We rent small robot cells to machine shops, and the grippers come back scratched, knocked and dry of grease. We need a three-jaw parallel gripper, worked by compressed air, that centres round parts and that our own workshop can overhaul.

1. Grip shafts from outside and rings from inside, with 8 mm of travel on diameter.
2. At 0.5 MPa, each finger gives 74 N closing and 82 N opening, 30 mm above its seat. Air may reach 0.6 MPa, unoiled.
3. Carry 0.55 kg with finger friction of 0.1 and a safety factor of four, at 60 cycles a minute.
4. Return to the same centre within 0.02 mm either way.
5. Survive one finger meeting the work first and taking the full force.
6. Stay within a 70 mm circle with the jaws anywhere, 45 mm from mounting face to finger seat, and 270 g.
7. Fit our plates: 34 mm spigot in an H9 recess 2 mm deep; three fixings on a 44 mm circle, M5 from below or M4 from above; two 3 mm dowels on that circle.
8. Take our fingers: 8 h9 seat, two M4 screws 11 mm apart, 3 mm cross key.
9. Take M5 air fittings with 8 mm hexagons, and our 6.2 mm wide slide-in solid-state cylinder switches.
10. Work in dry indoor cells with dust and some chips, at -10 to 60 °C.
11. Allow every seal to be changed with hand tools and bought from stock.
12. Volume is 3,000 a year, for our fleet and two dealers. We aim to pay no more than €150 each.

The maker should be a general automation-parts firm with machining, sheet metal, moulding and assembly, and with outside suppliers for castings, forgings, profiles, grinding, heat treatment and plating.

**Design reasoning**

**One force, three jaws, one centre**

Two needs pull against each other: 82 N at a finger 30 mm up, and a 45 mm height. The payload asks less. Three fingers at 74 N and friction 0.1 hold 22 N, against 5.4 N for 0.55 kg, a factor of 4.1. So the grip rating sizes the gripper.

I first consider a small radial cylinder for each jaw. It is flat, but nothing ties the three together, so the work would sit wherever the friction leaves it. One piston on the axis, driving all three jaws through one wedge, centres by geometry. I take that.

The fixing circle bounds the bore. M5 threads on 44 mm reach in to radius 19.5 mm, so a 40 mm bore would break into them. A 25 mm bore gives 245 N at 0.5 MPa. After seal drag and wedge friction that is under 80 N a jaw, before the slides take their share. A 32 mm bore gives 0.5 × 804 = 402 N upward. The 10 mm rod leaves 0.5 × 726 = 363 N downward. Opening is the stronger direction, so air under the piston must open the jaws. The wedge tracks therefore come closer to the axis toward the top, and a rising cam spreads the jaws.

The wedge leans 38 degrees from the axis. A piston stroke of 5.5 mm gives 5.5 × tan 38° = 4.30 mm a jaw. Play and coatings take about 0.2 mm, which leaves about 8.2 mm on diameter. At 45 degrees the travel would be generous, but the opening grip would fall to about 70 N. At 38 degrees the frictionless force is 402 / 3 / 0.78 = 172 N a jaw, and friction takes about half. I estimate 85 N closing and 90 N opening at friction 0.10, and about the rated 74 and 82 N at 0.13. Grease is therefore part of the rating, and each jaw gets grease pockets in its ledges and grooves under its foot.

**Fitting it under 45 mm**

Stacked plainly, piston, rod guide, wedge and jaws are too tall, so I nest them. The rod guide is a boss that hangs 4.3 mm below the wall over the cylinder, and the piston has a 17 mm well to swallow it. The piston bolt's head stands 3.5 mm below the piston and drops into a well in the cap. Together the two wells take 7.4 mm out of the height, which ends at 40.8 mm. The same faces end the stroke: the piston lands on a raised ring of the cap when closed, and its well floor meets the boss when open.

The guide matters most when one finger meets the work first. At 0.6 MPa the piston pushes with 482 N, and through a single jaw that becomes 482 / 0.78 = 618 N sideways on the cam before friction. The rod seal sits low in the boss, so a plain land 4.2 mm long remains above it. With the jaws open, the load acts about 9 mm above the land's middle, and the piston's lowest land steadies the stem about 10 mm below it. The guide then carries 618 × 19 / 10, or about 1,200 N, and 1,200 / (10 × 4.2) = 29 MPa. The land's edge sees more. The stem is therefore hardened, ground and hard chromed, and runs in hard-anodised aluminium without a bush.

**Jaws that take knocks**

Miniature ball rails would run more freely, but three of them would eat the price, and a knocked finger dents their tracks. I let each jaw be an inverted T sliding directly in the body. The neck is 7.98 mm wide, for the 8 h9 seat, and the foot 13.4 mm. The slides have 0.08 mm of play before coating and about 0.05 mm after. Grading and pairing jaws with slots keeps it between 0.03 and 0.05 mm, for the sake of repeatability.

A lone finger closing at 0.6 MPa with fresh grease may see 3 × 74 × 1.2 × 1.2 = 320 N. That acts about 40 mm above the foot's middle, and an open jaw's foot bears over about 14 mm, so the jaw's inner end lifts with about 910 N, or 460 N a lip. There the lip is 2.6 mm thick under the cover's seat, and its bearing edge stands 2.3 mm out from the root. Shared over 5 mm, that is 6 × 460 × 2.3 / (5 × 2.6²) = 190 MPa, about two thirds of the yield of 6061-T6.

The jaws are C45 steel, milled, hardened, ground where they slide, and phosphated. Steel also suits M4 threads that renters use every week. An 18 mm jaw ends level with the body when closed. Open, its foot corners reach a circle of about 62 mm.

At its inner end each jaw has an inclined T-hook, 5.8 mm wide, in a 6.2 mm track of the cam. The track's floor pushes the jaw out and its lips pull it in, so both directions are driven. The cam is C45, turned, with arms and tracks milled and then skin hardened.

**A body cut from a profile**

The body weighs about 120 g in aluminium. In steel it would be near 350 g and over the limit alone, and it would screen the switches from the magnet. The four lipped switch grooves run its full height. Milling them means 12,000 undercut grooves a year, so I have the section extruded in 6061-T6 and saw slices. Turning then gives the bore and seats, milling the T-slots, recesses and ports, and hard anodising the running surfaces.

The grooves stand 21.5 degrees from the rear bolt recesses, which leaves a wall of a little over 0.8 mm. Outside the M5 threads 1.5 mm remains.

The piston is turned from 7075-T6. At 5.1 N m the M5 bolt pulls with about 5 kN, and the stem's end bears on only 25 mm²: 200 MPa, too near the yield of 6061. The cap is turned from 6061-T6. At 0.6 MPa it carries 0.6 × 911 = 546 N into a standard 34 mm retaining ring, which needs no room for screws. The cover is 1.5 mm stainless sheet, laser cut.

Bought parts are the ring, an M5 × 10 socket screw, three M2 countersunk screws, four nitrile O-rings, a split rubber-ferrite magnet ring and, packed with the gripper, two pilot-operated non-return valves.

**Air, switches and overhaul**

Both M5 ports face the front. The lower one opens the jaws and the upper one closes them. Each ends in a 1.5 mm passage at the very end of its chamber. With the piston fully up, its seal groove stops 0.35 mm below the upper passage, so the stroke never drags the seal over an edge. The gripper has no cables of its own. Switches slide into the grooves and read the piston's magnet.

For assembly, the rod seal goes in first, then the jaws, held about 6.4 mm out by a setting ring. The cam comes down from above, its stem finds the guide, and the tracks pick up the hooks and draw the jaws home. The cover follows. From the base come the bolt's O-ring, which sits in the end of the stem, the piston with magnet and seal, the bolt, then the cap and the ring. The cap's O-ring is squeezed at the mouth and again behind the ring groove. Behind the groove the seat has a 20 degree lead-in. At the mouth a lead-in would take the first of the recess's 2 mm from the spigot, so a tapered sleeve, held against the base, squeezes the O-ring there. It narrows at 20 degrees from 35 mm to the recess's own 34 mm, since the O-ring stands at 31.6 + 2 × 1.5 = 34.6 mm on the cap. The sleeve, of turned acetal, is to come with the gripper but isn't in the model yet.

For service, with the cylinder bled, circlip pliers free the ring and two M3 screws draw the cap. Once the bolt is undone and the piston is out, the piston, bolt and cap seals are within reach. The rod seal also needs the cover off and the cam lifted out.

**Check against the brief**

1. Travel: about 8.2 mm nominal, but tolerances can use up the margin. Their chain is to be worked out, and the travel tested.
2. Grip: above the ratings with fresh grease; at friction 0.13 no margin is left. To be tested at both ends of travel, since an open jaw has less of its foot guided. Run dry, a gripper falls below them, so a regreasing interval has to be set.
3. Payload: to be tested with item 2; the factor is 4.1 at the rated grip. A stroke at 60 mm/s takes 0.09 s, so 60 cycles fit; wear of the sliding O-rings is to be tested.
4. Repeatability: to be tested. The slides' play of 0.03 to 0.05 mm can exceed the 0.04 mm that 0.02 mm either way allows, so how the load settles the jaws has to be worked out.
5. One finger first: to be tested. The sums stay below yield, but they leave out edge pressure and wear in the stem guide, which must be worked out. Fatigue is left out too: loaded from zero again and again, 6061-T6 endures only about 150 MPa, not 190 MPa, and the slot's root is square. The lip must be thickened and its root rounded.
6. Size and mass: met, with a circle of about 62 mm, 40.8 mm and under 240 g, against 70 mm, 45 mm and 270 g.
7. Plates: sizes met, with M5 threads on 44 mm that let M4 pass; the dowels' fit is to be tested. Anodising would take 0.025 mm off their 3 mm hole and slot and leave 2.975 mm, so both are masked and stay at 3 H9, which is 3.000 to 3.025 mm. The recess is 2 mm deep. Behind a 0.2 mm edge break, 1.8 mm of it holds H9 and locates the spigot, where a seal lead-in would leave only 1 mm.
8. Fingers: met, with a 7.98 mm neck (h9 allows 7.964 to 8.000 mm), M4 threads 11 mm apart and a 3 mm cross slot.
9. Fittings and switches: the sizes are met, with 10 mm spot faces and 6.4 mm grooves; switching is to be tested.
10. Environment: to be tested. There are no wipers, and an open jaw leaves a 4.7 mm gap behind it where chips can enter, so a shield has to be designed. Nitrile and lithium grease suit -10 to 60 °C.
11. Overhaul: reach is met, with the gripper off its plate, and all four seals are catalogue O-rings. A setting ring for the jaws and the sleeve for the cap's O-ring must still be drawn.
12. Price: not costed; quotes are needed to compare with €150. The extruded grooves, unlined slides and standard seals serve it; the two non-return valves packed with the gripper add to it.

One hazard and two questions stay open. There is no spring, so the grip is lost when the cylinder is vented, and the work can drop on someone. Two bought pilot-operated non-return valves therefore come with the gripper, one for each air line, to be fitted close to it. They trap the air when the supply fails, and each has a hand bleed to empty the cylinder before overhaul; how long the trapped air holds 0.55 kg is to be tested, and how long it must, asked of the buyer. The stops are metal on metal, so the host must throttle the air; whether the cells do is also still to be asked.

design.py (build123d, millimetres) builds the pieces and their assembly, and ends with product, the parts list, where each made piece names the folder of its shop programs. Its other words: bodies: what moves as one, the first standing still; joints: a tree, each at 0 in the pose drawn; flexible: thin and springy; stops: copies that meet at the end of a range; loops: pins that close a linkage; order: each copy with the way it comes from, and how far; show: about six seconds of the product at work; stands: false if it is held, hung or bolted down; mounted: what a wall, door or bench holds; along: threaded on before the wire is fixed; part_of: the larger machine; yearly: how many are made in a year; spec: the ratings, loads, sizes and flows of such a product; aside: pushed off its place meanwhile; drives: what moves each axis; tools: tool points with their payload.

FILE: design.py
"""Three-jaw pneumatic centring gripper: 32 mm bore, double acting, 8 mm stroke on diameter."""

import math

from build123d import *


# Threads: (major diameter, pitch, tap drill)
M2, M3, M4, M5 = (2, 0.4, 1.6), (3, 0.5, 2.5), (4, 0.7, 3.3), (5, 0.8, 4.2)
DRILL_POINT = 140
EDGE = 0.3  # usual edge break and lead-in
ANODISE_UM, CHROME_UM, PHOSPHATE_UM = 25, 10, 3  # all sizes are before coating; half of the anodising grows outward

# Body, outside
BODY_D, BODY_H = 52, 38.5
BODY_R = BODY_D / 2
RIM_W, RIM_H = 2.1, 1.1  # shallow chamfer round the top
BASE_EDGE = 0.2
FLOOR_FILLET = 0.2  # round the floors of the bolt recesses and the ports' spot faces
JAW_ANGLES = (90, 210, 330)
BOLT_ANGLES = (30, 150, 270)

# Mounting: ISO 4762 M4 screws pass from the top, or M5 screws go in from the base
BOLT_R = 22  # the 44 mm circle of this bore size's adapter plates
MOUNT_HOLE_D, MOUNT_MOUTH_D, RECESS_W = 4.5, 5.3, 8  # ISO 273 medium hole and DIN 974 counterbore for M4
MOUNT_THREAD_L, MOUNT_CORE_D = 10, 4.3  # a core within M5 6H that is also the ISO 273 close hole for M4
RECESS_DEPTH = 8.8
RECESS_Z = BODY_H - RECESS_DEPTH
RECESS_FLARE_R = 25.4  # the recess's upright edges are broken from here outward
PIN_D, PIN_DEPTH, PIN_R, PIN_SLOT_L = 3, 3, BOLT_R, 4  # hole and slot, H9, masked from anodising, for ISO 2338 dowels
PIN_DRILL_D, PIN_DRILL_DEPTH = 2.8, 3.6
PIN_ANGLE, PIN_SLOT_ANGLE = JAW_ANGLES[:2]

# Sensor grooves, one on each side of the two rear recesses: a switch slides in from the end, and its set screw clamps it under the lips
GROOVE_W, GROOVE_MOUTH_W, GROOVE_FLOOR_R, GROOVE_LIP_R = 6.4, 5, 20, 24.3  # for 6.2 mm solid-state switches, D-Y59 pattern
GROOVE_FLARE_R, GROOVE_FILLET = 25.6, 0.25
GROOVE_SPREAD = 21.5  # leaves a wall of 0.8 beside the recess
GROOVE_ANGLES = [a + side * GROOVE_SPREAD for a in BOLT_ANGLES[:2] for side in (-1, 1)]

# Ports
PORT_SPREAD, PORT_FACE_R = 22, 25
PORT_FACE_D, PORT_MOUTH_D = 10, 5.3  # for M5 x 0.8 air fittings with an 8 mm hexagon and their own gasket
PORT_THREAD_L, PORT_DEPTH = 5, 6.4
PASSAGE_D, PASSAGE_OFFSET, PASSAGE_DEPTH = 1.5, 0.5, 9.8  # each opens at the very end of its chamber
OPEN_PORT = (BOLT_ANGLES[2] + PORT_SPREAD, 7, PASSAGE_OFFSET)  # angle, height, rise of the passage
CLOSE_PORT = (BOLT_ANGLES[2] - PORT_SPREAD, 21.5, 0)

# T-slots and jaws
JAW_W, JAW_L, FINGER_PITCH = 7.98, 18, 11  # 8 h9 once coated, with two M4 threads: the finger seat of this bore size
SLIDE_PLAY = 0.08  # the coats take 0.03; ground jaws are graded and paired with their coated slots to 0.03 to 0.05
SLOT_W, SLOT_FOOT_W, SLOT_FOOT_H, SLOT_Z = JAW_W + SLIDE_PLAY, 13.6, 6.5, 27.9
ROOT_FILLET, LIP_CHAMFER = 0.5, 0.5  # the lip of the slot clears the root of the jaw's neck
FOOT_W, FOOT_H = 13.4, SLOT_FOOT_H - SLIDE_PLAY
JAW_H, JAW_INNER_R = 12.9, 7.9
JAW_R, JAW_Z = JAW_INNER_R + JAW_L / 2, SLOT_Z + SLIDE_PLAY / 2  # middle of a closed jaw's underside
JAW_CORNER, FOOT_CORNER = 0.4, 0.6
KEY_W, KEY_DEPTH = 3, 1.6  # cross slot that locates the user's finger
FINGER_MOUTH_D = 4.3
FINGER_THREAD_L, FINGER_DRILL_L = 8, 9.2
GREASE_W, GREASE_DEPTH, GREASE_PITCH, GREASE_REACH = 2.5, 0.2, 5.5, 2  # two pockets in each ledge and two grooves under the foot

# Cover and its ISO 7046 M2 screws, at 0.2 N m with thread locker
COVER_D, COVER_SEAT_D, NOTCH_SIDE_GAP, NOTCH_END_GAP = 26, 26.2, 0.15, 0.4
COVER_T = 1.5
COVER_Z = BODY_H - COVER_T
NOTCH_W, NOTCH_R, NOTCH_FILLET = SLOT_W + 2 * NOTCH_SIDE_GAP, JAW_INNER_R - NOTCH_END_GAP, 0.4
SCREW_R, SCREW_HOLE_D, SCREW_SINK_D = 9.7, 2.4, 4.4
SCREW_HEAD_D, SCREW_RIM_H = 3.7, 0.15
CROSS_L, CROSS_W, CROSS_DEPTH = 2.4, 0.55, 1.1
SCREW_Z = BODY_H - (SCREW_SINK_D - SCREW_HEAD_D) / 2 + SCREW_RIM_H
SCREW_L, SCREW_THREAD_L, SCREW_DRILL_L = 5, 4.4, 5.6

# Cylinder, from the base upward
BORE_D, STEM_BORE_D = 32, 10
SEAT_D, SPIGOT_DEPTH = 34.05, 2  # locating recess, 34 H9 once anodised, which runs on as the cap's seat
RING_T, RING_GROOVE_D, RING_GROOVE_W = 1.5, 35.7, 1.6  # DIN 472 34 x 1.5
RING_LUG, RING_BACK, RING_HOLE, RING_GAP = 5.4, 3.3, 2.5, 7
AIR_GAP = 0.4  # stays between the piston's faces and the chambers' ends
CAP_D, CAP_T, STOP_D = SEAT_D - 0.1, 3.5, 15  # a raised ring on the cap ends the closing stroke
CAP_PLAY = 0.2  # under the shoulder, so that the ring always enters its groove; the air holds the cap on the ring
CAP_Z = SPIGOT_DEPTH + RING_T
CAP_BOSS_D, CAP_BOSS_H = 21, 1.2  # stands inside the retaining ring, short of the host's spigot
CAP_WELL_D, CAP_WELL_DEPTH = 9.2, 3.8  # takes the head of the piston bolt
PULLER_R, PULLER_THREAD_L, PULLER_DRILL_L = 7.5, 2.5, 3.3  # two blind M3 threads to draw the cap for service
CAP_CORD, CAP_GROOVE_D, CAP_GROOVE_W = 1.5, 31.6, 1.9  # 20% squeeze
SEAT_LEAD_ANGLE, SEAT_LEAD_H, SEAT_LEAD_FILLET = 20, 1, 0.3  # ISO 3601-2 lead-in for the cap seal, both edges rounded
SEAT_LEAD_W = SEAT_LEAD_H * math.tan(math.radians(SEAT_LEAD_ANGLE))
SEAT_LEAD_Z = SPIGOT_DEPTH + RING_GROOVE_W  # behind the ring's groove; at the mouth a tapered sleeve squeezes the seal instead
SHOULDER_Z = CAP_Z + CAP_T + CAP_PLAY
LEAD_W, LEAD_H = 0.5, 1.4  # lead-in for the piston seal
LAND, LAND_EDGE = 0.9, 0.2  # beside the piston's grooves
MAGNET_D, MAGNET_BORE, MAGNET_T, MAGNET_GROOVE_W = 31.5, 21.5, 3, 3.1  # 6 mT in the sensor grooves, twice what a switch needs
MAGNET_SPLIT = 0.5  # it opens here to pass the piston's land
SEAL_CORD, SEAL_GROOVE_D, SEAL_GROOVE_W = 2, 28.6, 2.6  # 15% squeeze
SEAL_GROOVE_Z = 2 * LAND + MAGNET_GROOVE_W
PISTON_D, PISTON_H, PISTON_STROKE = BORE_D - 0.1, SEAL_GROOVE_Z + SEAL_GROOVE_W + LAND, 5.5
PISTON_Z = CAP_Z + CAP_T + AIR_GAP
WELL_D, WELL_FLOOR = 17, 4.5  # the piston's well takes the stem guide, and its floor ends the opening stroke
WALL_Z = PISTON_Z + PISTON_H + PISTON_STROKE + AIR_GAP
CAP_RING_BORE, SEAL_BORE, ROD_SEAL_BORE = 31.5, 28.5, 9.8  # the O-rings as sold

# Stem guide: a boss under the wall holds the rod seal, and the long land above it bears the cam when one jaw meets the work first
GUIDE_D, GUIDE_LIP, GUIDE_LAND, GUIDE_CHAMFER = 16, 1, 4.2, 0.5
GUIDE_Z = PISTON_Z + WELL_FLOOR + PISTON_STROKE
ROD_CORD, ROD_GROOVE_D, ROD_GROOVE_W = 1.9, 13.2, 2.5  # 15% squeeze
ROD_GROOVE_Z = GUIDE_Z + GUIDE_LIP
POCKET_Z = ROD_GROOVE_Z + ROD_GROOVE_W + GUIDE_LAND + GUIDE_CHAMFER
POCKET_D, LOBE_W, LOBE_R, LOBE_FILLET = 16, 10.4, 11.2, 2.7  # room for the cam

# Bolted joint of piston and cam: ISO 4762 M5 x 10, at 5.1 N m with thread locker
BOLT_L, BOLT_HEAD_D, BOLT_HEAD_H, BOLT_KEY = 10, 8.5, 5, 4
HEAD_BORE_D, HEAD_BORE_DEPTH, BOLT_HOLE_D = 9, 1.5, 5.3
PILOT_DEPTH = 1.4  # the stem centres the piston
GASKET_CORD, GASKET_SEAT_D, GASKET_SEAT_DEPTH = 1, 7.4, 0.8
STEM_D = STEM_BORE_D - 0.08  # hardened, ground and hard chromed; 0.035 of play once stem and guide are coated
STEM_LEAD_H, STEM_THREAD_L, STEM_DRILL_L = 0.6, 10, 12

# Wedge: inclined T-tracks in the cam, a T-hook on each jaw; thicknesses are square to the incline
WEDGE_ANGLE = 38  # from the piston's axis
WEDGE_RATIO = math.tan(math.radians(WEDGE_ANGLE))
JAW_STROKE = PISTON_STROKE * WEDGE_RATIO  # the rated stroke, plus what the play of hook and slide and the coats on the stops take
CAM_Z = PISTON_Z + WELL_FLOOR - PILOT_DEPTH
CAM_GAP, CAM_HEAD_H, CAM_D, CAM_CHAMFER = 0.4, 5.2, 21, 0.5  # the head stops short of the pocket's floor and of the cover
STEM_L = POCKET_Z + CAM_GAP - CAM_Z
CAM_H = STEM_L + CAM_HEAD_H
RELIEF_D, RELIEF_W = 9.4, 0.7  # run-out for the grinding wheel, which stays above the guide's land
ARM_W, ARM_FILLET = 9.6, 8
TRACK_R = 3.7  # where a track's floor meets the cam's top
TRACK_W, TRACK_T, TRACK_MOUTH_W, TRACK_DEPTH = 6.2, 1.9, 3.3, 3.8
WEDGE_PLAY = 0.1
HOOK_W, HOOK_T, WEB_W, HOOK_REACH = 5.8, TRACK_T - WEDGE_PLAY, 2.9, 4.1
HOOK_TIP_R, HOOK_H = 2.2, 7.6  # the hook ends in a nose 0.5 wide, which finds a track's 2.2 mm opening
HOOK_TIP_X = HOOK_TIP_R - JAW_R
LEAD_SLOPE = 0.2  # lead-ins of about 0.5 a side: the hooks narrow toward their noses, and the tracks flare at their lower ends
HOOK_LEAD_AT, TRACK_LEAD_AT = -1.8, 5.6  # where they begin, down the incline from the closed cam's top

# Ratings
AIR_MPA, MOST_MPA = 0.5, 0.6
PUSH_AREA = math.pi / 4 * BORE_D**2
PULL_AREA = PUSH_AREA - math.pi / 4 * STEM_BORE_D**2
GRIP_CLOSING, GRIP_OPENING, GRIP_DISTANCE = 74, 82, 30  # newtons a jaw, this far up the finger
GRIP_RESERVE = 1.2  # freshly greased, a jaw gives up to this multiple of its rating

ON_BASE = (Align.CENTER, Align.CENTER, Align.MIN)
OUTWARD = (Align.MIN, Align.CENTER)
UPWARD = (Align.CENTER, Align.MIN)


def polar(r, angle, z=0):
    return [r * math.cos(math.radians(angle)), r * math.sin(math.radians(angle)), z]


def both_sides(half):
    """A counter-clockwise outline from its half on the +y side, given from the inside outward."""
    return [(x, -y) for x, y in half] + half[::-1]


def wedge_plane(x, z):
    """Across a track: the sketch's y stands square on the track's floor, and the normal runs down the incline."""
    lean = math.radians(WEDGE_ANGLE)
    return Plane((x, 0, z), x_dir=(0, 1, 0), z_dir=(math.sin(lean), 0, -math.cos(lean)))


CAM_WEDGE = wedge_plane(TRACK_R, CAM_H)
JAW_WEDGE = wedge_plane(TRACK_R - JAW_R, CAM_Z + CAM_H - JAW_Z)
FOOT_OUTLINE = both_sides([(HOOK_TIP_X, JAW_W / 2), (-JAW_L / 2, FOOT_W / 2), (JAW_L / 2 - FOOT_CORNER, FOOT_W / 2),
                           (JAW_L / 2, FOOT_W / 2 - FOOT_CORNER)])


def blind_hole(d, depth, drill_d, drill_depth, mouth_d):
    """The room of a tapped or reamed hole below z = 0, with its chamfer and the drill's point."""
    point = drill_d / 2 / math.tan(math.radians(DRILL_POINT / 2))
    with BuildPart(mode=Mode.PRIVATE) as hole:
        with BuildSketch(Plane.XZ):
            Polygon((0, 0), (0, -drill_depth - point), (drill_d / 2, -drill_depth), (drill_d / 2, -depth),
                    (d / 2, -depth), (d / 2, (d - mouth_d) / 2), (mouth_d / 2, 0), align=None)
        revolve(axis=Axis.Z)
    return hole.part


def along_track(wedge, height):
    """Parallel to a track's floor and so far above it: the sketch's x runs down the incline."""
    return Plane(wedge.origin, x_dir=wedge.z_dir, z_dir=wedge.y_dir).offset(height)


def hook_flank(width, start, end):
    """One flank of the hook or of its web, down the incline from the tapered nose."""
    return [(start, width / 2 - LEAD_SLOPE * (HOOK_LEAD_AT - start)), (HOOK_LEAD_AT, width / 2), (end, width / 2)]


def track_flank(width, start, end):
    """One flank of a track or of its mouth, down the incline to the flared end."""
    return [(start, width / 2), (TRACK_LEAD_AT, width / 2), (end, width / 2 + LEAD_SLOPE * (end - TRACK_LEAD_AT))]


def body_section(radius):
    """The extruded section: a disc with four lipped sensor grooves."""
    lip, flare = (GROOVE_W - GROOVE_MOUTH_W) / 2, 2
    with BuildSketch(mode=Mode.PRIVATE) as groove:
        Polygon(*both_sides([(GROOVE_FLOOR_R, GROOVE_W / 2), (GROOVE_LIP_R, GROOVE_W / 2),
                             (GROOVE_LIP_R + lip / 3, GROOVE_MOUTH_W / 2), (GROOVE_FLARE_R, GROOVE_MOUTH_W / 2),
                             (GROOVE_FLARE_R + flare, GROOVE_MOUTH_W / 2 + flare)]), align=None)
        fillet(groove.vertices(), GROOVE_FILLET)
    with BuildSketch(mode=Mode.PRIVATE) as section:
        Circle(radius)
        with Locations(*[Rot(0, 0, a) for a in GROOVE_ANGLES]):
            add(groove.sketch, mode=Mode.SUBTRACT)
    return section.sketch


def make_body():
    round_jaws = [Rot(0, 0, a) for a in JAW_ANGLES]
    round_bolts = [Rot(0, 0, a) for a in BOLT_ANGLES]
    with BuildPart() as t_slot:
        with BuildSketch(Plane.YZ) as tee:
            with Locations((0, SLOT_Z)):
                Rectangle(SLOT_FOOT_W, SLOT_FOOT_H, align=UPWARD)
                Rectangle(SLOT_W, BODY_H - SLOT_Z, align=UPWARD)
            chamfer(tee.vertices().group_by(Axis.Y)[1].sort_by(Axis.X)[1:3], LIP_CHAMFER)
        extrude(amount=BODY_R + 1)

    with BuildPart() as recess:
        half = RECESS_W / 2
        with BuildSketch(Plane.XY.offset(RECESS_Z)):
            Polygon(*both_sides([(BOLT_R, half), (RECESS_FLARE_R, half), (RECESS_FLARE_R + 2, half + 2)]), align=None)
            with Locations((BOLT_R, 0)):
                Circle(half)
        extrude(amount=RECESS_DEPTH)
        fillet(recess.edges().group_by(Axis.Z)[0], FLOOR_FILLET)

    with BuildPart() as port:  # goes in along +z from its spot face
        with BuildSketch(Plane.XZ) as profile:
            Polygon((0, -2), (PORT_FACE_D / 2, -2), (PORT_FACE_D / 2, 0), (PORT_MOUTH_D / 2, 0),
                    (M5[0] / 2, (PORT_MOUTH_D - M5[0]) / 2), (M5[0] / 2, PORT_THREAD_L), (M5[2] / 2, PORT_THREAD_L),
                    (M5[2] / 2, PORT_DEPTH), (0, PORT_DEPTH), align=None)
            fillet(profile.vertices().sort_by_distance((PORT_FACE_D / 2, 0, 0))[0], FLOOR_FILLET)
        revolve(axis=Axis.Z)

    with BuildPart() as seal_lead:  # narrows along +z to the cap's seat
        seat, groove = SEAT_D / 2, RING_GROOVE_D / 2
        with BuildSketch(Plane.XZ) as profile:
            Polygon((0, -1), (groove, -1), (groove, 0), (seat + SEAT_LEAD_W, 0), (seat, SEAT_LEAD_H),
                    (seat, SPIGOT_DEPTH), (0, SPIGOT_DEPTH), align=None)
            fillet(profile.vertices().sort_by_distance((seat, SEAT_LEAD_H / 2, 0))[:2], SEAT_LEAD_FILLET)
        revolve(axis=Axis.Z)

    with BuildPart() as body:
        extrude(body_section(BODY_R), amount=BODY_H)
        with BuildSketch(Plane.XZ):  # chamfers of rim and base
            Polygon((BODY_R - RIM_W, BODY_H), (BODY_R + RIM_W, BODY_H - 2 * RIM_H), (BODY_R + RIM_W, BODY_H), align=None)
            Polygon((BODY_R - BASE_EDGE, 0), (BODY_R + BASE_EDGE, 0), (BODY_R + BASE_EDGE, 2 * BASE_EDGE), align=None)
        revolve(axis=Axis.Z, mode=Mode.SUBTRACT)

        # Cap seat, cylinder, stem guide, cam pocket and cover seat
        stem = STEM_BORE_D / 2
        with BuildSketch(Plane.XZ):
            Polygon((0, 0), (SEAT_D / 2 + BASE_EDGE, 0), (SEAT_D / 2, BASE_EDGE), (SEAT_D / 2, SHOULDER_Z),
                    (BORE_D / 2 + LEAD_W, SHOULDER_Z), (BORE_D / 2, SHOULDER_Z + LEAD_H), (BORE_D / 2, WALL_Z),
                    (GUIDE_D / 2, WALL_Z), (GUIDE_D / 2, GUIDE_Z), (stem + EDGE, GUIDE_Z), (stem, GUIDE_Z + EDGE),
                    (stem, POCKET_Z - GUIDE_CHAMFER), (stem + GUIDE_CHAMFER, POCKET_Z),
                    (POCKET_D / 2, POCKET_Z), (POCKET_D / 2, COVER_Z), (COVER_SEAT_D / 2, COVER_Z),
                    (COVER_SEAT_D / 2, BODY_H), (0, BODY_H), align=None)
        revolve(axis=Axis.Z, mode=Mode.SUBTRACT)
        with Locations((0, 0, SPIGOT_DEPTH)):
            Cylinder(RING_GROOVE_D / 2, RING_GROOVE_W, align=ON_BASE, mode=Mode.SUBTRACT)
        with Locations((0, 0, SEAT_LEAD_Z)):
            add(seal_lead.part, mode=Mode.SUBTRACT)
        with Locations((0, 0, ROD_GROOVE_Z)):
            Cylinder(ROD_GROOVE_D / 2, ROD_GROOVE_W, align=ON_BASE, mode=Mode.SUBTRACT)

        # Jaw guides, and room for the cam's arms
        with Locations(*round_jaws):
            add(t_slot.part, mode=Mode.SUBTRACT)
        with BuildSketch(Plane.XY.offset(POCKET_Z)):
            with Locations(*round_jaws):
                RectangleRounded(LOBE_R, LOBE_W, LOBE_FILLET, align=OUTWARD)
        extrude(amount=BODY_H - POCKET_Z, mode=Mode.SUBTRACT)

        # Bolt recesses and mounting holes
        with Locations(*round_bolts):
            add(recess.part, mode=Mode.SUBTRACT)
        with Locations(*[Pos(*polar(BOLT_R, a, RECESS_Z)) for a in BOLT_ANGLES]):
            CounterSinkHole(MOUNT_HOLE_D / 2, MOUNT_MOUTH_D / 2, RECESS_Z, 90)
        with Locations(*[Pos(*polar(BOLT_R, a)) * Rot(180, 0, 0) for a in BOLT_ANGLES]):
            Hole(M5[0] / 2, MOUNT_THREAD_L)

        # Cover screws
        with Locations(*[Pos(*polar(SCREW_R, a, COVER_Z)) for a in BOLT_ANGLES]):
            add(blind_hole(M2[0], SCREW_THREAD_L, M2[2], SCREW_DRILL_L, M2[0] + EDGE), mode=Mode.SUBTRACT)

        # Dowel hole and dowel slot in the base
        with Locations(Pos(*polar(PIN_R, PIN_ANGLE)) * Rot(180, 0, 0)):
            add(blind_hole(PIN_D, PIN_DEPTH, PIN_DRILL_D, PIN_DRILL_DEPTH, PIN_D + 2 * EDGE), mode=Mode.SUBTRACT)
        with BuildSketch():
            with PolarLocations(PIN_R, 1, PIN_SLOT_ANGLE):
                SlotOverall(PIN_SLOT_L, PIN_D)
        extrude(amount=PIN_DEPTH, mode=Mode.SUBTRACT)

        # Air ports
        for angle, z, rise in (OPEN_PORT, CLOSE_PORT):
            face = Plane(polar(PORT_FACE_R, angle, z), x_dir=(0, 0, 1), z_dir=polar(-1, angle))
            with Locations(face):
                add(port.part, mode=Mode.SUBTRACT)
                with Locations((rise, 0)):
                    Cylinder(PASSAGE_D / 2, PASSAGE_DEPTH, align=ON_BASE, mode=Mode.SUBTRACT)
    return body.part


def make_jaw():
    """Slides along x, with its hook toward -x."""
    with BuildPart() as round_hook:  # what is cut away to leave the hook and its web
        with BuildSketch(along_track(JAW_WEDGE, HOOK_REACH)):
            Rectangle(2 * JAW_L, 2 * FOOT_W)
        extrude(amount=-JAW_L)
        for width, thickness in ((HOOK_W, HOOK_T), (WEB_W, HOOK_REACH)):
            with BuildSketch(along_track(JAW_WEDGE, WEDGE_PLAY / 2)):
                Polygon(*both_sides(hook_flank(width, -HOOK_H, JAW_L)), align=None)
            extrude(amount=thickness, mode=Mode.SUBTRACT)

    with BuildPart() as jaw:
        # Foot and neck of the T; the foot tapers toward the hook as a lead-in
        with BuildSketch(Plane.YZ) as tee:
            Rectangle(FOOT_W, FOOT_H, align=UPWARD)
            chamfer(tee.vertices(), EDGE)
            Rectangle(JAW_W, HOOK_H, align=UPWARD)
            fillet(tee.vertices().group_by(Axis.Y)[-2].sort_by(Axis.X)[1:3], ROOT_FILLET)
        extrude(amount=JAW_L, both=True)
        with BuildSketch():
            Polygon(*FOOT_OUTLINE, align=None)
        extrude(amount=HOOK_H, mode=Mode.INTERSECT)
        with BuildSketch():
            RectangleRounded(JAW_L, JAW_W, JAW_CORNER)
        extrude(amount=JAW_H)

        # Cross slot between two chamfered pads
        with Locations((0, 0, JAW_H - KEY_DEPTH)):
            Box(KEY_W, FOOT_W, KEY_DEPTH, align=ON_BASE, mode=Mode.SUBTRACT)
        chamfer(jaw.edges().group_by(Axis.Z)[-1], EDGE)

        # Inclined T-hook; its roots are square, as the T-slot cutter leaves them
        add(round_hook.part, mode=Mode.SUBTRACT)

        # Grease grooves under the foot, and grease pockets in its ledges
        with GridLocations(GREASE_PITCH, 0, 2, 1):
            Box(GREASE_W, FOOT_W + 1, GREASE_DEPTH, align=ON_BASE, mode=Mode.SUBTRACT)
        with BuildSketch(Plane.XY.offset(FOOT_H)):
            with GridLocations(GREASE_PITCH, FOOT_W, 2, 2):
                SlotOverall(2 * GREASE_REACH, GREASE_W, rotation=90)
        extrude(amount=-GREASE_DEPTH, mode=Mode.SUBTRACT)

        # Threads for the user's finger: ISO M4
        with Locations(*[(side * FINGER_PITCH / 2, 0, JAW_H) for side in (-1, 1)]):
            add(blind_hole(M4[0], FINGER_THREAD_L, M4[2], FINGER_DRILL_L, FINGER_MOUTH_D), mode=Mode.SUBTRACT)
    return jaw.part


def cam_outline():
    """The head seen from above: three arms that run out past its rim."""
    with BuildSketch(mode=Mode.PRIVATE) as star:
        with PolarLocations(0, len(JAW_ANGLES)):
            Rectangle(CAM_D, ARM_W, align=OUTWARD)
        fillet(star.vertices().sort_by_distance((0, 0, 0))[:3], ARM_FILLET)
    return star.sketch


def make_wedge_cam():
    """Stands on the end of its stem, with one track toward +x."""
    with BuildPart() as track:
        run = 2 * CAM_HEAD_H
        for width, depth in ((TRACK_W, TRACK_T), (TRACK_MOUTH_W, TRACK_DEPTH)):
            with BuildSketch(along_track(CAM_WEDGE, 0)):
                Polygon(*both_sides(track_flank(width, -run, run)), align=None)
            extrude(amount=depth)
        with BuildSketch(along_track(CAM_WEDGE, TRACK_DEPTH)):
            Rectangle(2 * run, ARM_W + 2)
        extrude(amount=CAM_HEAD_H)

    with BuildPart() as cam:
        with BuildSketch(Plane.XZ):
            Polygon((0, 0), (STEM_D / 2 - EDGE, 0), (STEM_D / 2, STEM_LEAD_H), (STEM_D / 2, STEM_L - RELIEF_W),
                    (RELIEF_D / 2, STEM_L - RELIEF_W), (RELIEF_D / 2, STEM_L), (CAM_D / 2 - CAM_CHAMFER, STEM_L),
                    (CAM_D / 2, STEM_L + CAM_CHAMFER), (CAM_D / 2, CAM_H), (0, CAM_H), align=None)
        revolve(axis=Axis.Z)
        extrude(cam_outline(), amount=CAM_H, mode=Mode.INTERSECT)
        with PolarLocations(0, len(JAW_ANGLES)):
            add(track.part, mode=Mode.SUBTRACT)

        # O-ring seat and thread for the piston bolt
        Cylinder(GASKET_SEAT_D / 2, GASKET_SEAT_DEPTH, align=ON_BASE, mode=Mode.SUBTRACT)
        with Locations(Rot(180, 0, 0)):
            add(blind_hole(M5[0], STEM_THREAD_L, M5[2], STEM_DRILL_L, M5[0] + EDGE), mode=Mode.SUBTRACT)
    return cam.part


def make_piston():
    with BuildPart() as piston:
        Cylinder(PISTON_D / 2, PISTON_H, align=ON_BASE)
        chamfer(piston.edges().filter_by(GeomType.CIRCLE), LAND_EDGE)
        for d, z, width in ((MAGNET_BORE, LAND, MAGNET_GROOVE_W), (SEAL_GROOVE_D, SEAL_GROOVE_Z, SEAL_GROOVE_W)):
            with BuildSketch(Plane.XY.offset(z)):
                Circle(BORE_D / 2)
                Circle(d / 2, mode=Mode.SUBTRACT)
            extrude(amount=width, mode=Mode.SUBTRACT)

        # Seat of the bolt's head, bolt hole, pilot for the stem, and well for the stem guide
        pilot, floor = STEM_BORE_D / 2, WELL_FLOOR - PILOT_DEPTH
        with BuildSketch(Plane.XZ):
            Polygon((0, 0), (HEAD_BORE_D / 2 + EDGE, 0), (HEAD_BORE_D / 2, EDGE), (HEAD_BORE_D / 2, HEAD_BORE_DEPTH),
                    (BOLT_HOLE_D / 2, HEAD_BORE_DEPTH), (BOLT_HOLE_D / 2, floor), (pilot, floor),
                    (pilot, WELL_FLOOR - EDGE), (pilot + EDGE, WELL_FLOOR), (WELL_D / 2, WELL_FLOOR),
                    (WELL_D / 2, PISTON_H - EDGE), (WELL_D / 2 + EDGE, PISTON_H), (0, PISTON_H), align=None)
        revolve(axis=Axis.Z, mode=Mode.SUBTRACT)
    return piston.part


def make_cap():
    with BuildPart() as cap:
        Cylinder(CAP_D / 2, CAP_T, align=ON_BASE)
        chamfer(cap.edges().filter_by(GeomType.CIRCLE), LAND_EDGE)
        Cylinder(STOP_D / 2, CAP_T + AIR_GAP, align=ON_BASE)
        with Locations((0, 0, -CAP_BOSS_H)):
            Cylinder(CAP_BOSS_D / 2, CAP_BOSS_H, align=ON_BASE)
        chamfer(cap.edges().sort_by(Axis.Z)[0], EDGE)
        with BuildSketch(Plane.XY.offset((CAP_T - CAP_GROOVE_W) / 2)):
            Circle(SEAT_D / 2)
            Circle(CAP_GROOVE_D / 2, mode=Mode.SUBTRACT)
        extrude(amount=CAP_GROOVE_W, mode=Mode.SUBTRACT)

        # Well for the bolt's head inside, puller threads outside
        with Locations((0, 0, CAP_T + AIR_GAP)):
            Hole(CAP_WELL_D / 2, CAP_WELL_DEPTH)
        with Locations(*[Pos(side * PULLER_R, 0, -CAP_BOSS_H) * Rot(180, 0, 0) for side in (-1, 1)]):
            add(blind_hole(M3[0], PULLER_THREAD_L, M3[2], PULLER_DRILL_L, M3[0] + EDGE), mode=Mode.SUBTRACT)
    return cap.part


def make_cover():
    with BuildPart() as cover:
        with BuildSketch():
            Circle(COVER_D / 2)
            with PolarLocations(NOTCH_R, len(JAW_ANGLES), JAW_ANGLES[0]):
                RectangleRounded(COVER_D / 2, NOTCH_W, NOTCH_FILLET, align=OUTWARD, mode=Mode.SUBTRACT)
        extrude(amount=COVER_T)
        with Locations(*[Pos(*polar(SCREW_R, a, COVER_T)) for a in BOLT_ANGLES]):
            CounterSinkHole(SCREW_HOLE_D / 2, SCREW_SINK_D / 2, counter_sink_angle=90)
    return cover.part


def make_cover_screw():
    """Countersunk, with a cross recess; the top of the head is at z = 0."""
    head, shank = SCREW_HEAD_D / 2, M2[0] / 2
    with BuildPart() as screw:
        with BuildSketch(Plane.XZ):
            Polygon((0, 0), (0, -SCREW_L), (shank, -SCREW_L), (shank, shank - head - SCREW_RIM_H),
                    (head, -SCREW_RIM_H), (head, 0), align=None)
        revolve(axis=Axis.Z)
        chamfer(screw.edges().sort_by(Axis.Z)[0], M2[1] / 2)
        for plane in (Plane.XZ, Plane.YZ):
            with BuildSketch(plane):
                Polygon((-CROSS_L / 2, 0), (-CROSS_W, -CROSS_DEPTH), (CROSS_W, -CROSS_DEPTH), (CROSS_L / 2, 0), align=None)
            extrude(amount=CROSS_W / 2, both=True, mode=Mode.SUBTRACT)
        with BuildSketch():
            RegularPolygon(CROSS_L / 3, 4)
        extrude(amount=-CROSS_DEPTH, taper=15, mode=Mode.SUBTRACT)
    return screw.part


def make_piston_bolt():
    with BuildPart() as bolt:
        Cylinder(BOLT_HEAD_D / 2, BOLT_HEAD_H, align=ON_BASE)
        with Locations((0, 0, -BOLT_L)):
            Cylinder(M5[0] / 2, BOLT_L, align=ON_BASE)
        ends = bolt.edges().sort_by(Axis.Z)
        chamfer([ends[0], ends[-1]], 0.5)
        with BuildSketch(Plane.XY.offset(BOLT_HEAD_H)):
            RegularPolygon(BOLT_KEY / 2, 6, major_radius=False)
        extrude(amount=-0.55 * BOLT_HEAD_H, mode=Mode.SUBTRACT)
    return bolt.part


def make_magnet():
    with BuildPart() as magnet:
        Cylinder(MAGNET_D / 2, MAGNET_T, align=ON_BASE)
        Hole(MAGNET_BORE / 2)
        Box(MAGNET_D, MAGNET_SPLIT, MAGNET_T, align=(*OUTWARD, Align.MIN), mode=Mode.SUBTRACT)
    return magnet.part


def make_retaining_ring():
    """As sprung into its groove, with the gap toward -y."""
    outer = RING_GROOVE_D / 2
    reach, across = outer - RING_LUG + RING_HOLE, RING_GAP / 2 + RING_HOLE
    turn = math.asin(across / reach)
    with BuildPart() as ring:
        with BuildSketch() as flat:
            Circle(outer + RING_BACK)
            with Locations((0, -0.2 * RING_BACK)):  # the ring thins toward its lugs
                Circle(outer - 0.8 * RING_BACK, mode=Mode.SUBTRACT)
            with Locations(Rot(0, 0, math.degrees(turn)) * Pos(-RING_GAP / 4, -outer)):
                Rectangle(2 * RING_HOLE + RING_GAP / 2, 2 * RING_LUG)
            mirror(about=Plane.YZ)
            Circle(outer, mode=Mode.INTERSECT)
            Rectangle(RING_GAP, 2 * outer, align=(Align.CENTER, Align.MAX), mode=Mode.SUBTRACT)
            fillet(flat.vertices(), 0.2 * RING_BACK)
            with Locations(*[(side * across, -reach * math.cos(turn)) for side in (-1, 1)]):
                Circle(RING_HOLE / 2, mode=Mode.SUBTRACT)  # for the pliers
        extrude(amount=RING_T)
    return ring.part


def o_ring(bore, cord):
    with BuildPart() as ring:
        Torus((bore + cord) / 2, cord / 2)
    return ring.part


def make_piston_seal():
    return o_ring(SEAL_BORE, SEAL_CORD)


def make_rod_seal():
    return o_ring(ROD_SEAL_BORE, ROD_CORD)


def make_cap_seal():
    return o_ring(CAP_RING_BORE, CAP_CORD)


def make_bolt_seal():
    return o_ring(M5[0], GASKET_CORD)


if __name__ == "__main__":
    jaw, screw = make_jaw(), make_cover_screw()
    assembly = Compound(children=[
        Location((0, 0, 0)) * make_body(),  # Body-1
        *[Location(polar(JAW_R, a, JAW_Z), (0, 0, a)) * jaw for a in JAW_ANGLES],  # Jaw
        Location((0, 0, CAM_Z), (0, 0, JAW_ANGLES[0])) * make_wedge_cam(),  # Wedge cam-1
        Location((0, 0, PISTON_Z)) * make_piston(),  # Piston-1
        Location((0, 0, PISTON_Z + LAND)) * make_magnet(),  # Magnet-1
        Location((0, 0, PISTON_Z + SEAL_GROOVE_Z + SEAL_GROOVE_W / 2)) * make_piston_seal(),  # Piston seal-1
        Location((0, 0, PISTON_Z + HEAD_BORE_DEPTH), (180, 0, 0)) * make_piston_bolt(),  # Piston bolt-1
        Location((0, 0, CAM_Z + GASKET_SEAT_DEPTH / 2)) * make_bolt_seal(),  # Bolt seal-1
        Location((0, 0, ROD_GROOVE_Z + ROD_GROOVE_W / 2)) * make_rod_seal(),  # Rod seal-1
        Location((0, 0, CAP_Z)) * make_cap(),  # Cap-1
        Location((0, 0, CAP_Z + CAP_T / 2)) * make_cap_seal(),  # Cap seal-1
        Location((0, 0, SPIGOT_DEPTH)) * make_retaining_ring(),  # Retaining ring-1
        Location((0, 0, COVER_Z)) * make_cover(),  # Cover-1
        *[Location(polar(SCREW_R, a, SCREW_Z)) * screw for a in BOLT_ANGLES],  # Cover screw
    ])

JAWS = list(enumerate(JAW_ANGLES, 1))
JAW_TOP = JAW_Z + JAW_H
HOOK_MIDDLE = JAW_WEDGE.from_local_coords((0, TRACK_T / 2, CAM_HEAD_H / 2)) + Vector(JAW_R, 0, JAW_Z)
NOSE_GAP = 0.8  # on each side of a hook's nose in the opening of its track as the cam comes down
SPREAD = TRACK_R + CAM_HEAD_H * WEDGE_RATIO + NOSE_GAP - HOOK_TIP_R  # the jaws wait this far out, each nose under its track's opening
UP, DOWN = [0, 0, 1], [0, 0, -1]

# Supply: air at 0.1 to 0.6 MPa from the host's 5/2 valve. The lower port opens the jaws and the upper one closes them.
# Each line has a pilot-operated non-return valve with a hand bleed close to the gripper; the two are packed with it.
# The gripper has no electrics: the user's solid-state switches read the piston's magnet from the sensor grooves.
# Lubrication at assembly, for unoiled air: NLGI 2 lithium grease on bore, stem and O-rings; NLGI 2 lithium grease with MoS2 on
# tracks, hooks and T-slides, and packed into the jaws' pockets. Friction is then about 0.1, and the rated grip holds up to 0.13.
product = {
    "name": "Three-jaw pneumatic centring gripper, 32 mm bore",
    "yearly": 3000,
    "pieces": {
        "Body": {"folder": "body", "material": "aluminium 6061-T6", "finish": "#cbcbc8 anodised aluminium"},
        "Jaw": {"folder": "jaw", "material": "steel C45", "finish": "#85817d steel"},
        "Wedge cam": {"folder": "wedge_cam", "material": "steel C45", "finish": "blackened steel"},
        "Piston": {"folder": "piston", "material": "aluminium 7075-T6", "finish": "#cbcbc8 anodised aluminium"},
        "Cap": {"folder": "cap", "material": "aluminium 6061-T6", "finish": "#cbcbc8 anodised aluminium"},
        "Cover": {"folder": "cover", "material": "stainless steel 304", "finish": "#d6d5d1 polished stainless steel"},
        "Cover screw": {"bought": "cross-recessed countersunk screw ISO 7046 M2x5", "material": "stainless steel 304",
                        "finish": "#dcd9d2 stainless steel", "grams": 0.14,
                        "threads": [{"male": True, "d": M2[0], "pitch": M2[1], "from": [0, 0, -1.2], "to": [0, 0, -SCREW_L]}]},
        "Piston bolt": {"bought": f"ISO4762 M5x{BOLT_L}", "material": "stainless steel 304", "finish": "stainless steel"},
        # The magnet's rubber is filled with ferrite
        "Magnet": {"bought": f"split rubber-bonded ferrite magnet ring {MAGNET_D} x {MAGNET_BORE} x {MAGNET_T}, anisotropic, axial, Br 0.24 T",
                   "material": "rubber NBR", "finish": "#3a302a rubber", "grams": 4.5},
        "Piston seal": {"bought": f"ORING {SEAL_BORE}x{SEAL_CORD}", "material": "rubber NBR"},
        "Rod seal": {"bought": f"ORING {ROD_SEAL_BORE}x{ROD_CORD}", "material": "rubber NBR"},
        "Cap seal": {"bought": f"ORING {CAP_RING_BORE}x{CAP_CORD}", "material": "rubber NBR"},
        "Bolt seal": {"bought": f"ORING {M5[0]}x{GASKET_CORD}", "material": "rubber NBR"},
        "Retaining ring": {"bought": "bore circlip DIN 472 34 x 1.5, groove 35.7 x 1.6", "material": "spring steel",
                           "finish": "nickel", "grams": 3.1, "flexible": True},  # pliers close it on its way in
    },
    "bodies": {
        "body": ["Body-1"],
        "piston": ["Piston-1", "Wedge cam-1", "Piston bolt-1", "Bolt seal-1", "Piston seal-1", "Magnet-1"],
        **{f"jaw {n}": [f"Jaw-{n}"] for n, a in JAWS},
    },
    "joints": [
        {"name": "stroke", "type": "slide", "on": "body", "moves": "piston", "at": [0, 0, WALL_Z], "axis": UP,
         "range": [0, PISTON_STROKE]},
        *[{"name": f"jaw {n}", "type": "slide", "on": "body", "moves": f"jaw {n}", "at": polar(JAW_R, a, JAW_Z + FOOT_H / 2),
           "axis": polar(1, a), "range": [0, JAW_STROKE]} for n, a in JAWS],
    ],
    "loops": [{"type": "slot", "between": ["piston", f"jaw {n}"], "at": polar(HOOK_MIDDLE.X, a, HOOK_MIDDLE.Z),
               "axis": polar(1, a + 90), "along": polar(JAW_WEDGE.z_dir.X, a, JAW_WEDGE.z_dir.Z)} for n, a in JAWS],
    "stops": [{"joint": "stroke", "at": 0, "between": ["Piston-1", "Cap-1"]},
              {"joint": "stroke", "at": PISTON_STROKE, "between": ["Piston-1", "Body-1"]}],
    # The forces are those of the weaker, closing stroke
    "drives": [{"joint": "stroke", "by": ["Body-1", "Piston-1"], "rated": round(AIR_MPA * PULL_AREA),
                "peak": round(MOST_MPA * PULL_AREA), "speed": 60}],
    # The work is held on the axis by the user's fingers on all three jaws
    "tools": [{"on": "Body-1", "at": [0, 0, JAW_TOP + GRIP_DISTANCE], "payload_kg": 0.55}],
    "order": [
        {"put": ["Body-1"]},
        {"put": ["Rod seal-1"], "from": DOWN, "travel": 24},
        *[{"put": [f"Jaw-{n}"], "from": polar(1, a), "travel": 26} for n, a in JAWS],
        # The jaws are drawn back against a setting ring, which is then lifted off. The stem finds its guide, the noses enter
        # the tracks' open ends, and the lips draw the free jaws home as the cam is pressed down, as in any closing stroke.
        {"put": ["Wedge cam-1"], "from": UP, "travel": 34, "aside": {f"Jaw-{n}": polar(SPREAD, a) for n, a in JAWS}},
        {"put": ["Cover-1"], "from": UP, "travel": 10},
        {"put": [f"Cover screw-{n}" for n, a in JAWS], "from": UP, "travel": 12},
        {"put": ["Bolt seal-1"], "from": DOWN, "travel": 20},
        {"group": "piston", "steps": [{"put": ["Piston-1"]},
                                      {"put": ["Magnet-1"], "from": DOWN, "travel": 8},
                                      {"put": ["Piston seal-1"], "from": UP, "travel": 8}]},
        {"put": ["@piston"], "from": DOWN, "travel": 22},
        {"put": ["Piston bolt-1"], "from": DOWN, "travel": 28},
        {"group": "cap", "steps": [{"put": ["Cap-1"]}, {"put": ["Cap seal-1"], "from": UP, "travel": 6}]},
        {"put": ["@cap"], "from": DOWN, "travel": 14},  # through a tapered sleeve held against the base, which is then lifted off
        {"put": ["Retaining ring-1"], "from": DOWN, "travel": 10},
    ],
    "show": [{"move": {"stroke": to}, "seconds": seconds} for seconds in (1.5, 1, 0.5) for to in (PISTON_STROKE, 0)],
    "part_of": "robot arm",
    "stands": False,
    "mounted": ["Body-1"],
    "spec": {
        "size": [BODY_D, BODY_D, round(JAW_TOP, 1)],
        "grams": 237,
        "mates": [["Body-1", "M5"], ["Body-1", f"PCD {2 * BOLT_R}"], *[[f"Jaw-{n}", "M4"] for n, a in JAWS]],
        # The force of all three jaws is counted at one
        "work": [{"drive": "stroke", "by": "fluid", "out": "jaw 1", "travel": 4, "newtons": len(JAWS) * GRIP_OPENING,
                  "rated": round(AIR_MPA * PUSH_AREA)}],
        "loads": [{"in": "Body-1", "bar": 10 * MOST_MPA},
                  *[{"on": f"Jaw-{n}", "newtons": GRIP_RESERVE * GRIP_CLOSING * MOST_MPA / AIR_MPA, "way": polar(1, a),
                     "at": polar(JAW_R, a, JAW_TOP + GRIP_DISTANCE)} for n, a in JAWS]],
        # Each port leads to its own chamber; the piston seal keeps the two apart
        "flows": [{"of": "air", "bar": 10 * MOST_MPA, "in": polar(PORT_FACE_R - 1, angle, z), "out": polar(BORE_D / 3, angle, room)}
                  for (angle, z, rise), room in ((OPEN_PORT, PISTON_Z - AIR_GAP / 2), (CLOSE_PORT, WALL_Z - AIR_GAP / 2))],
    },
}
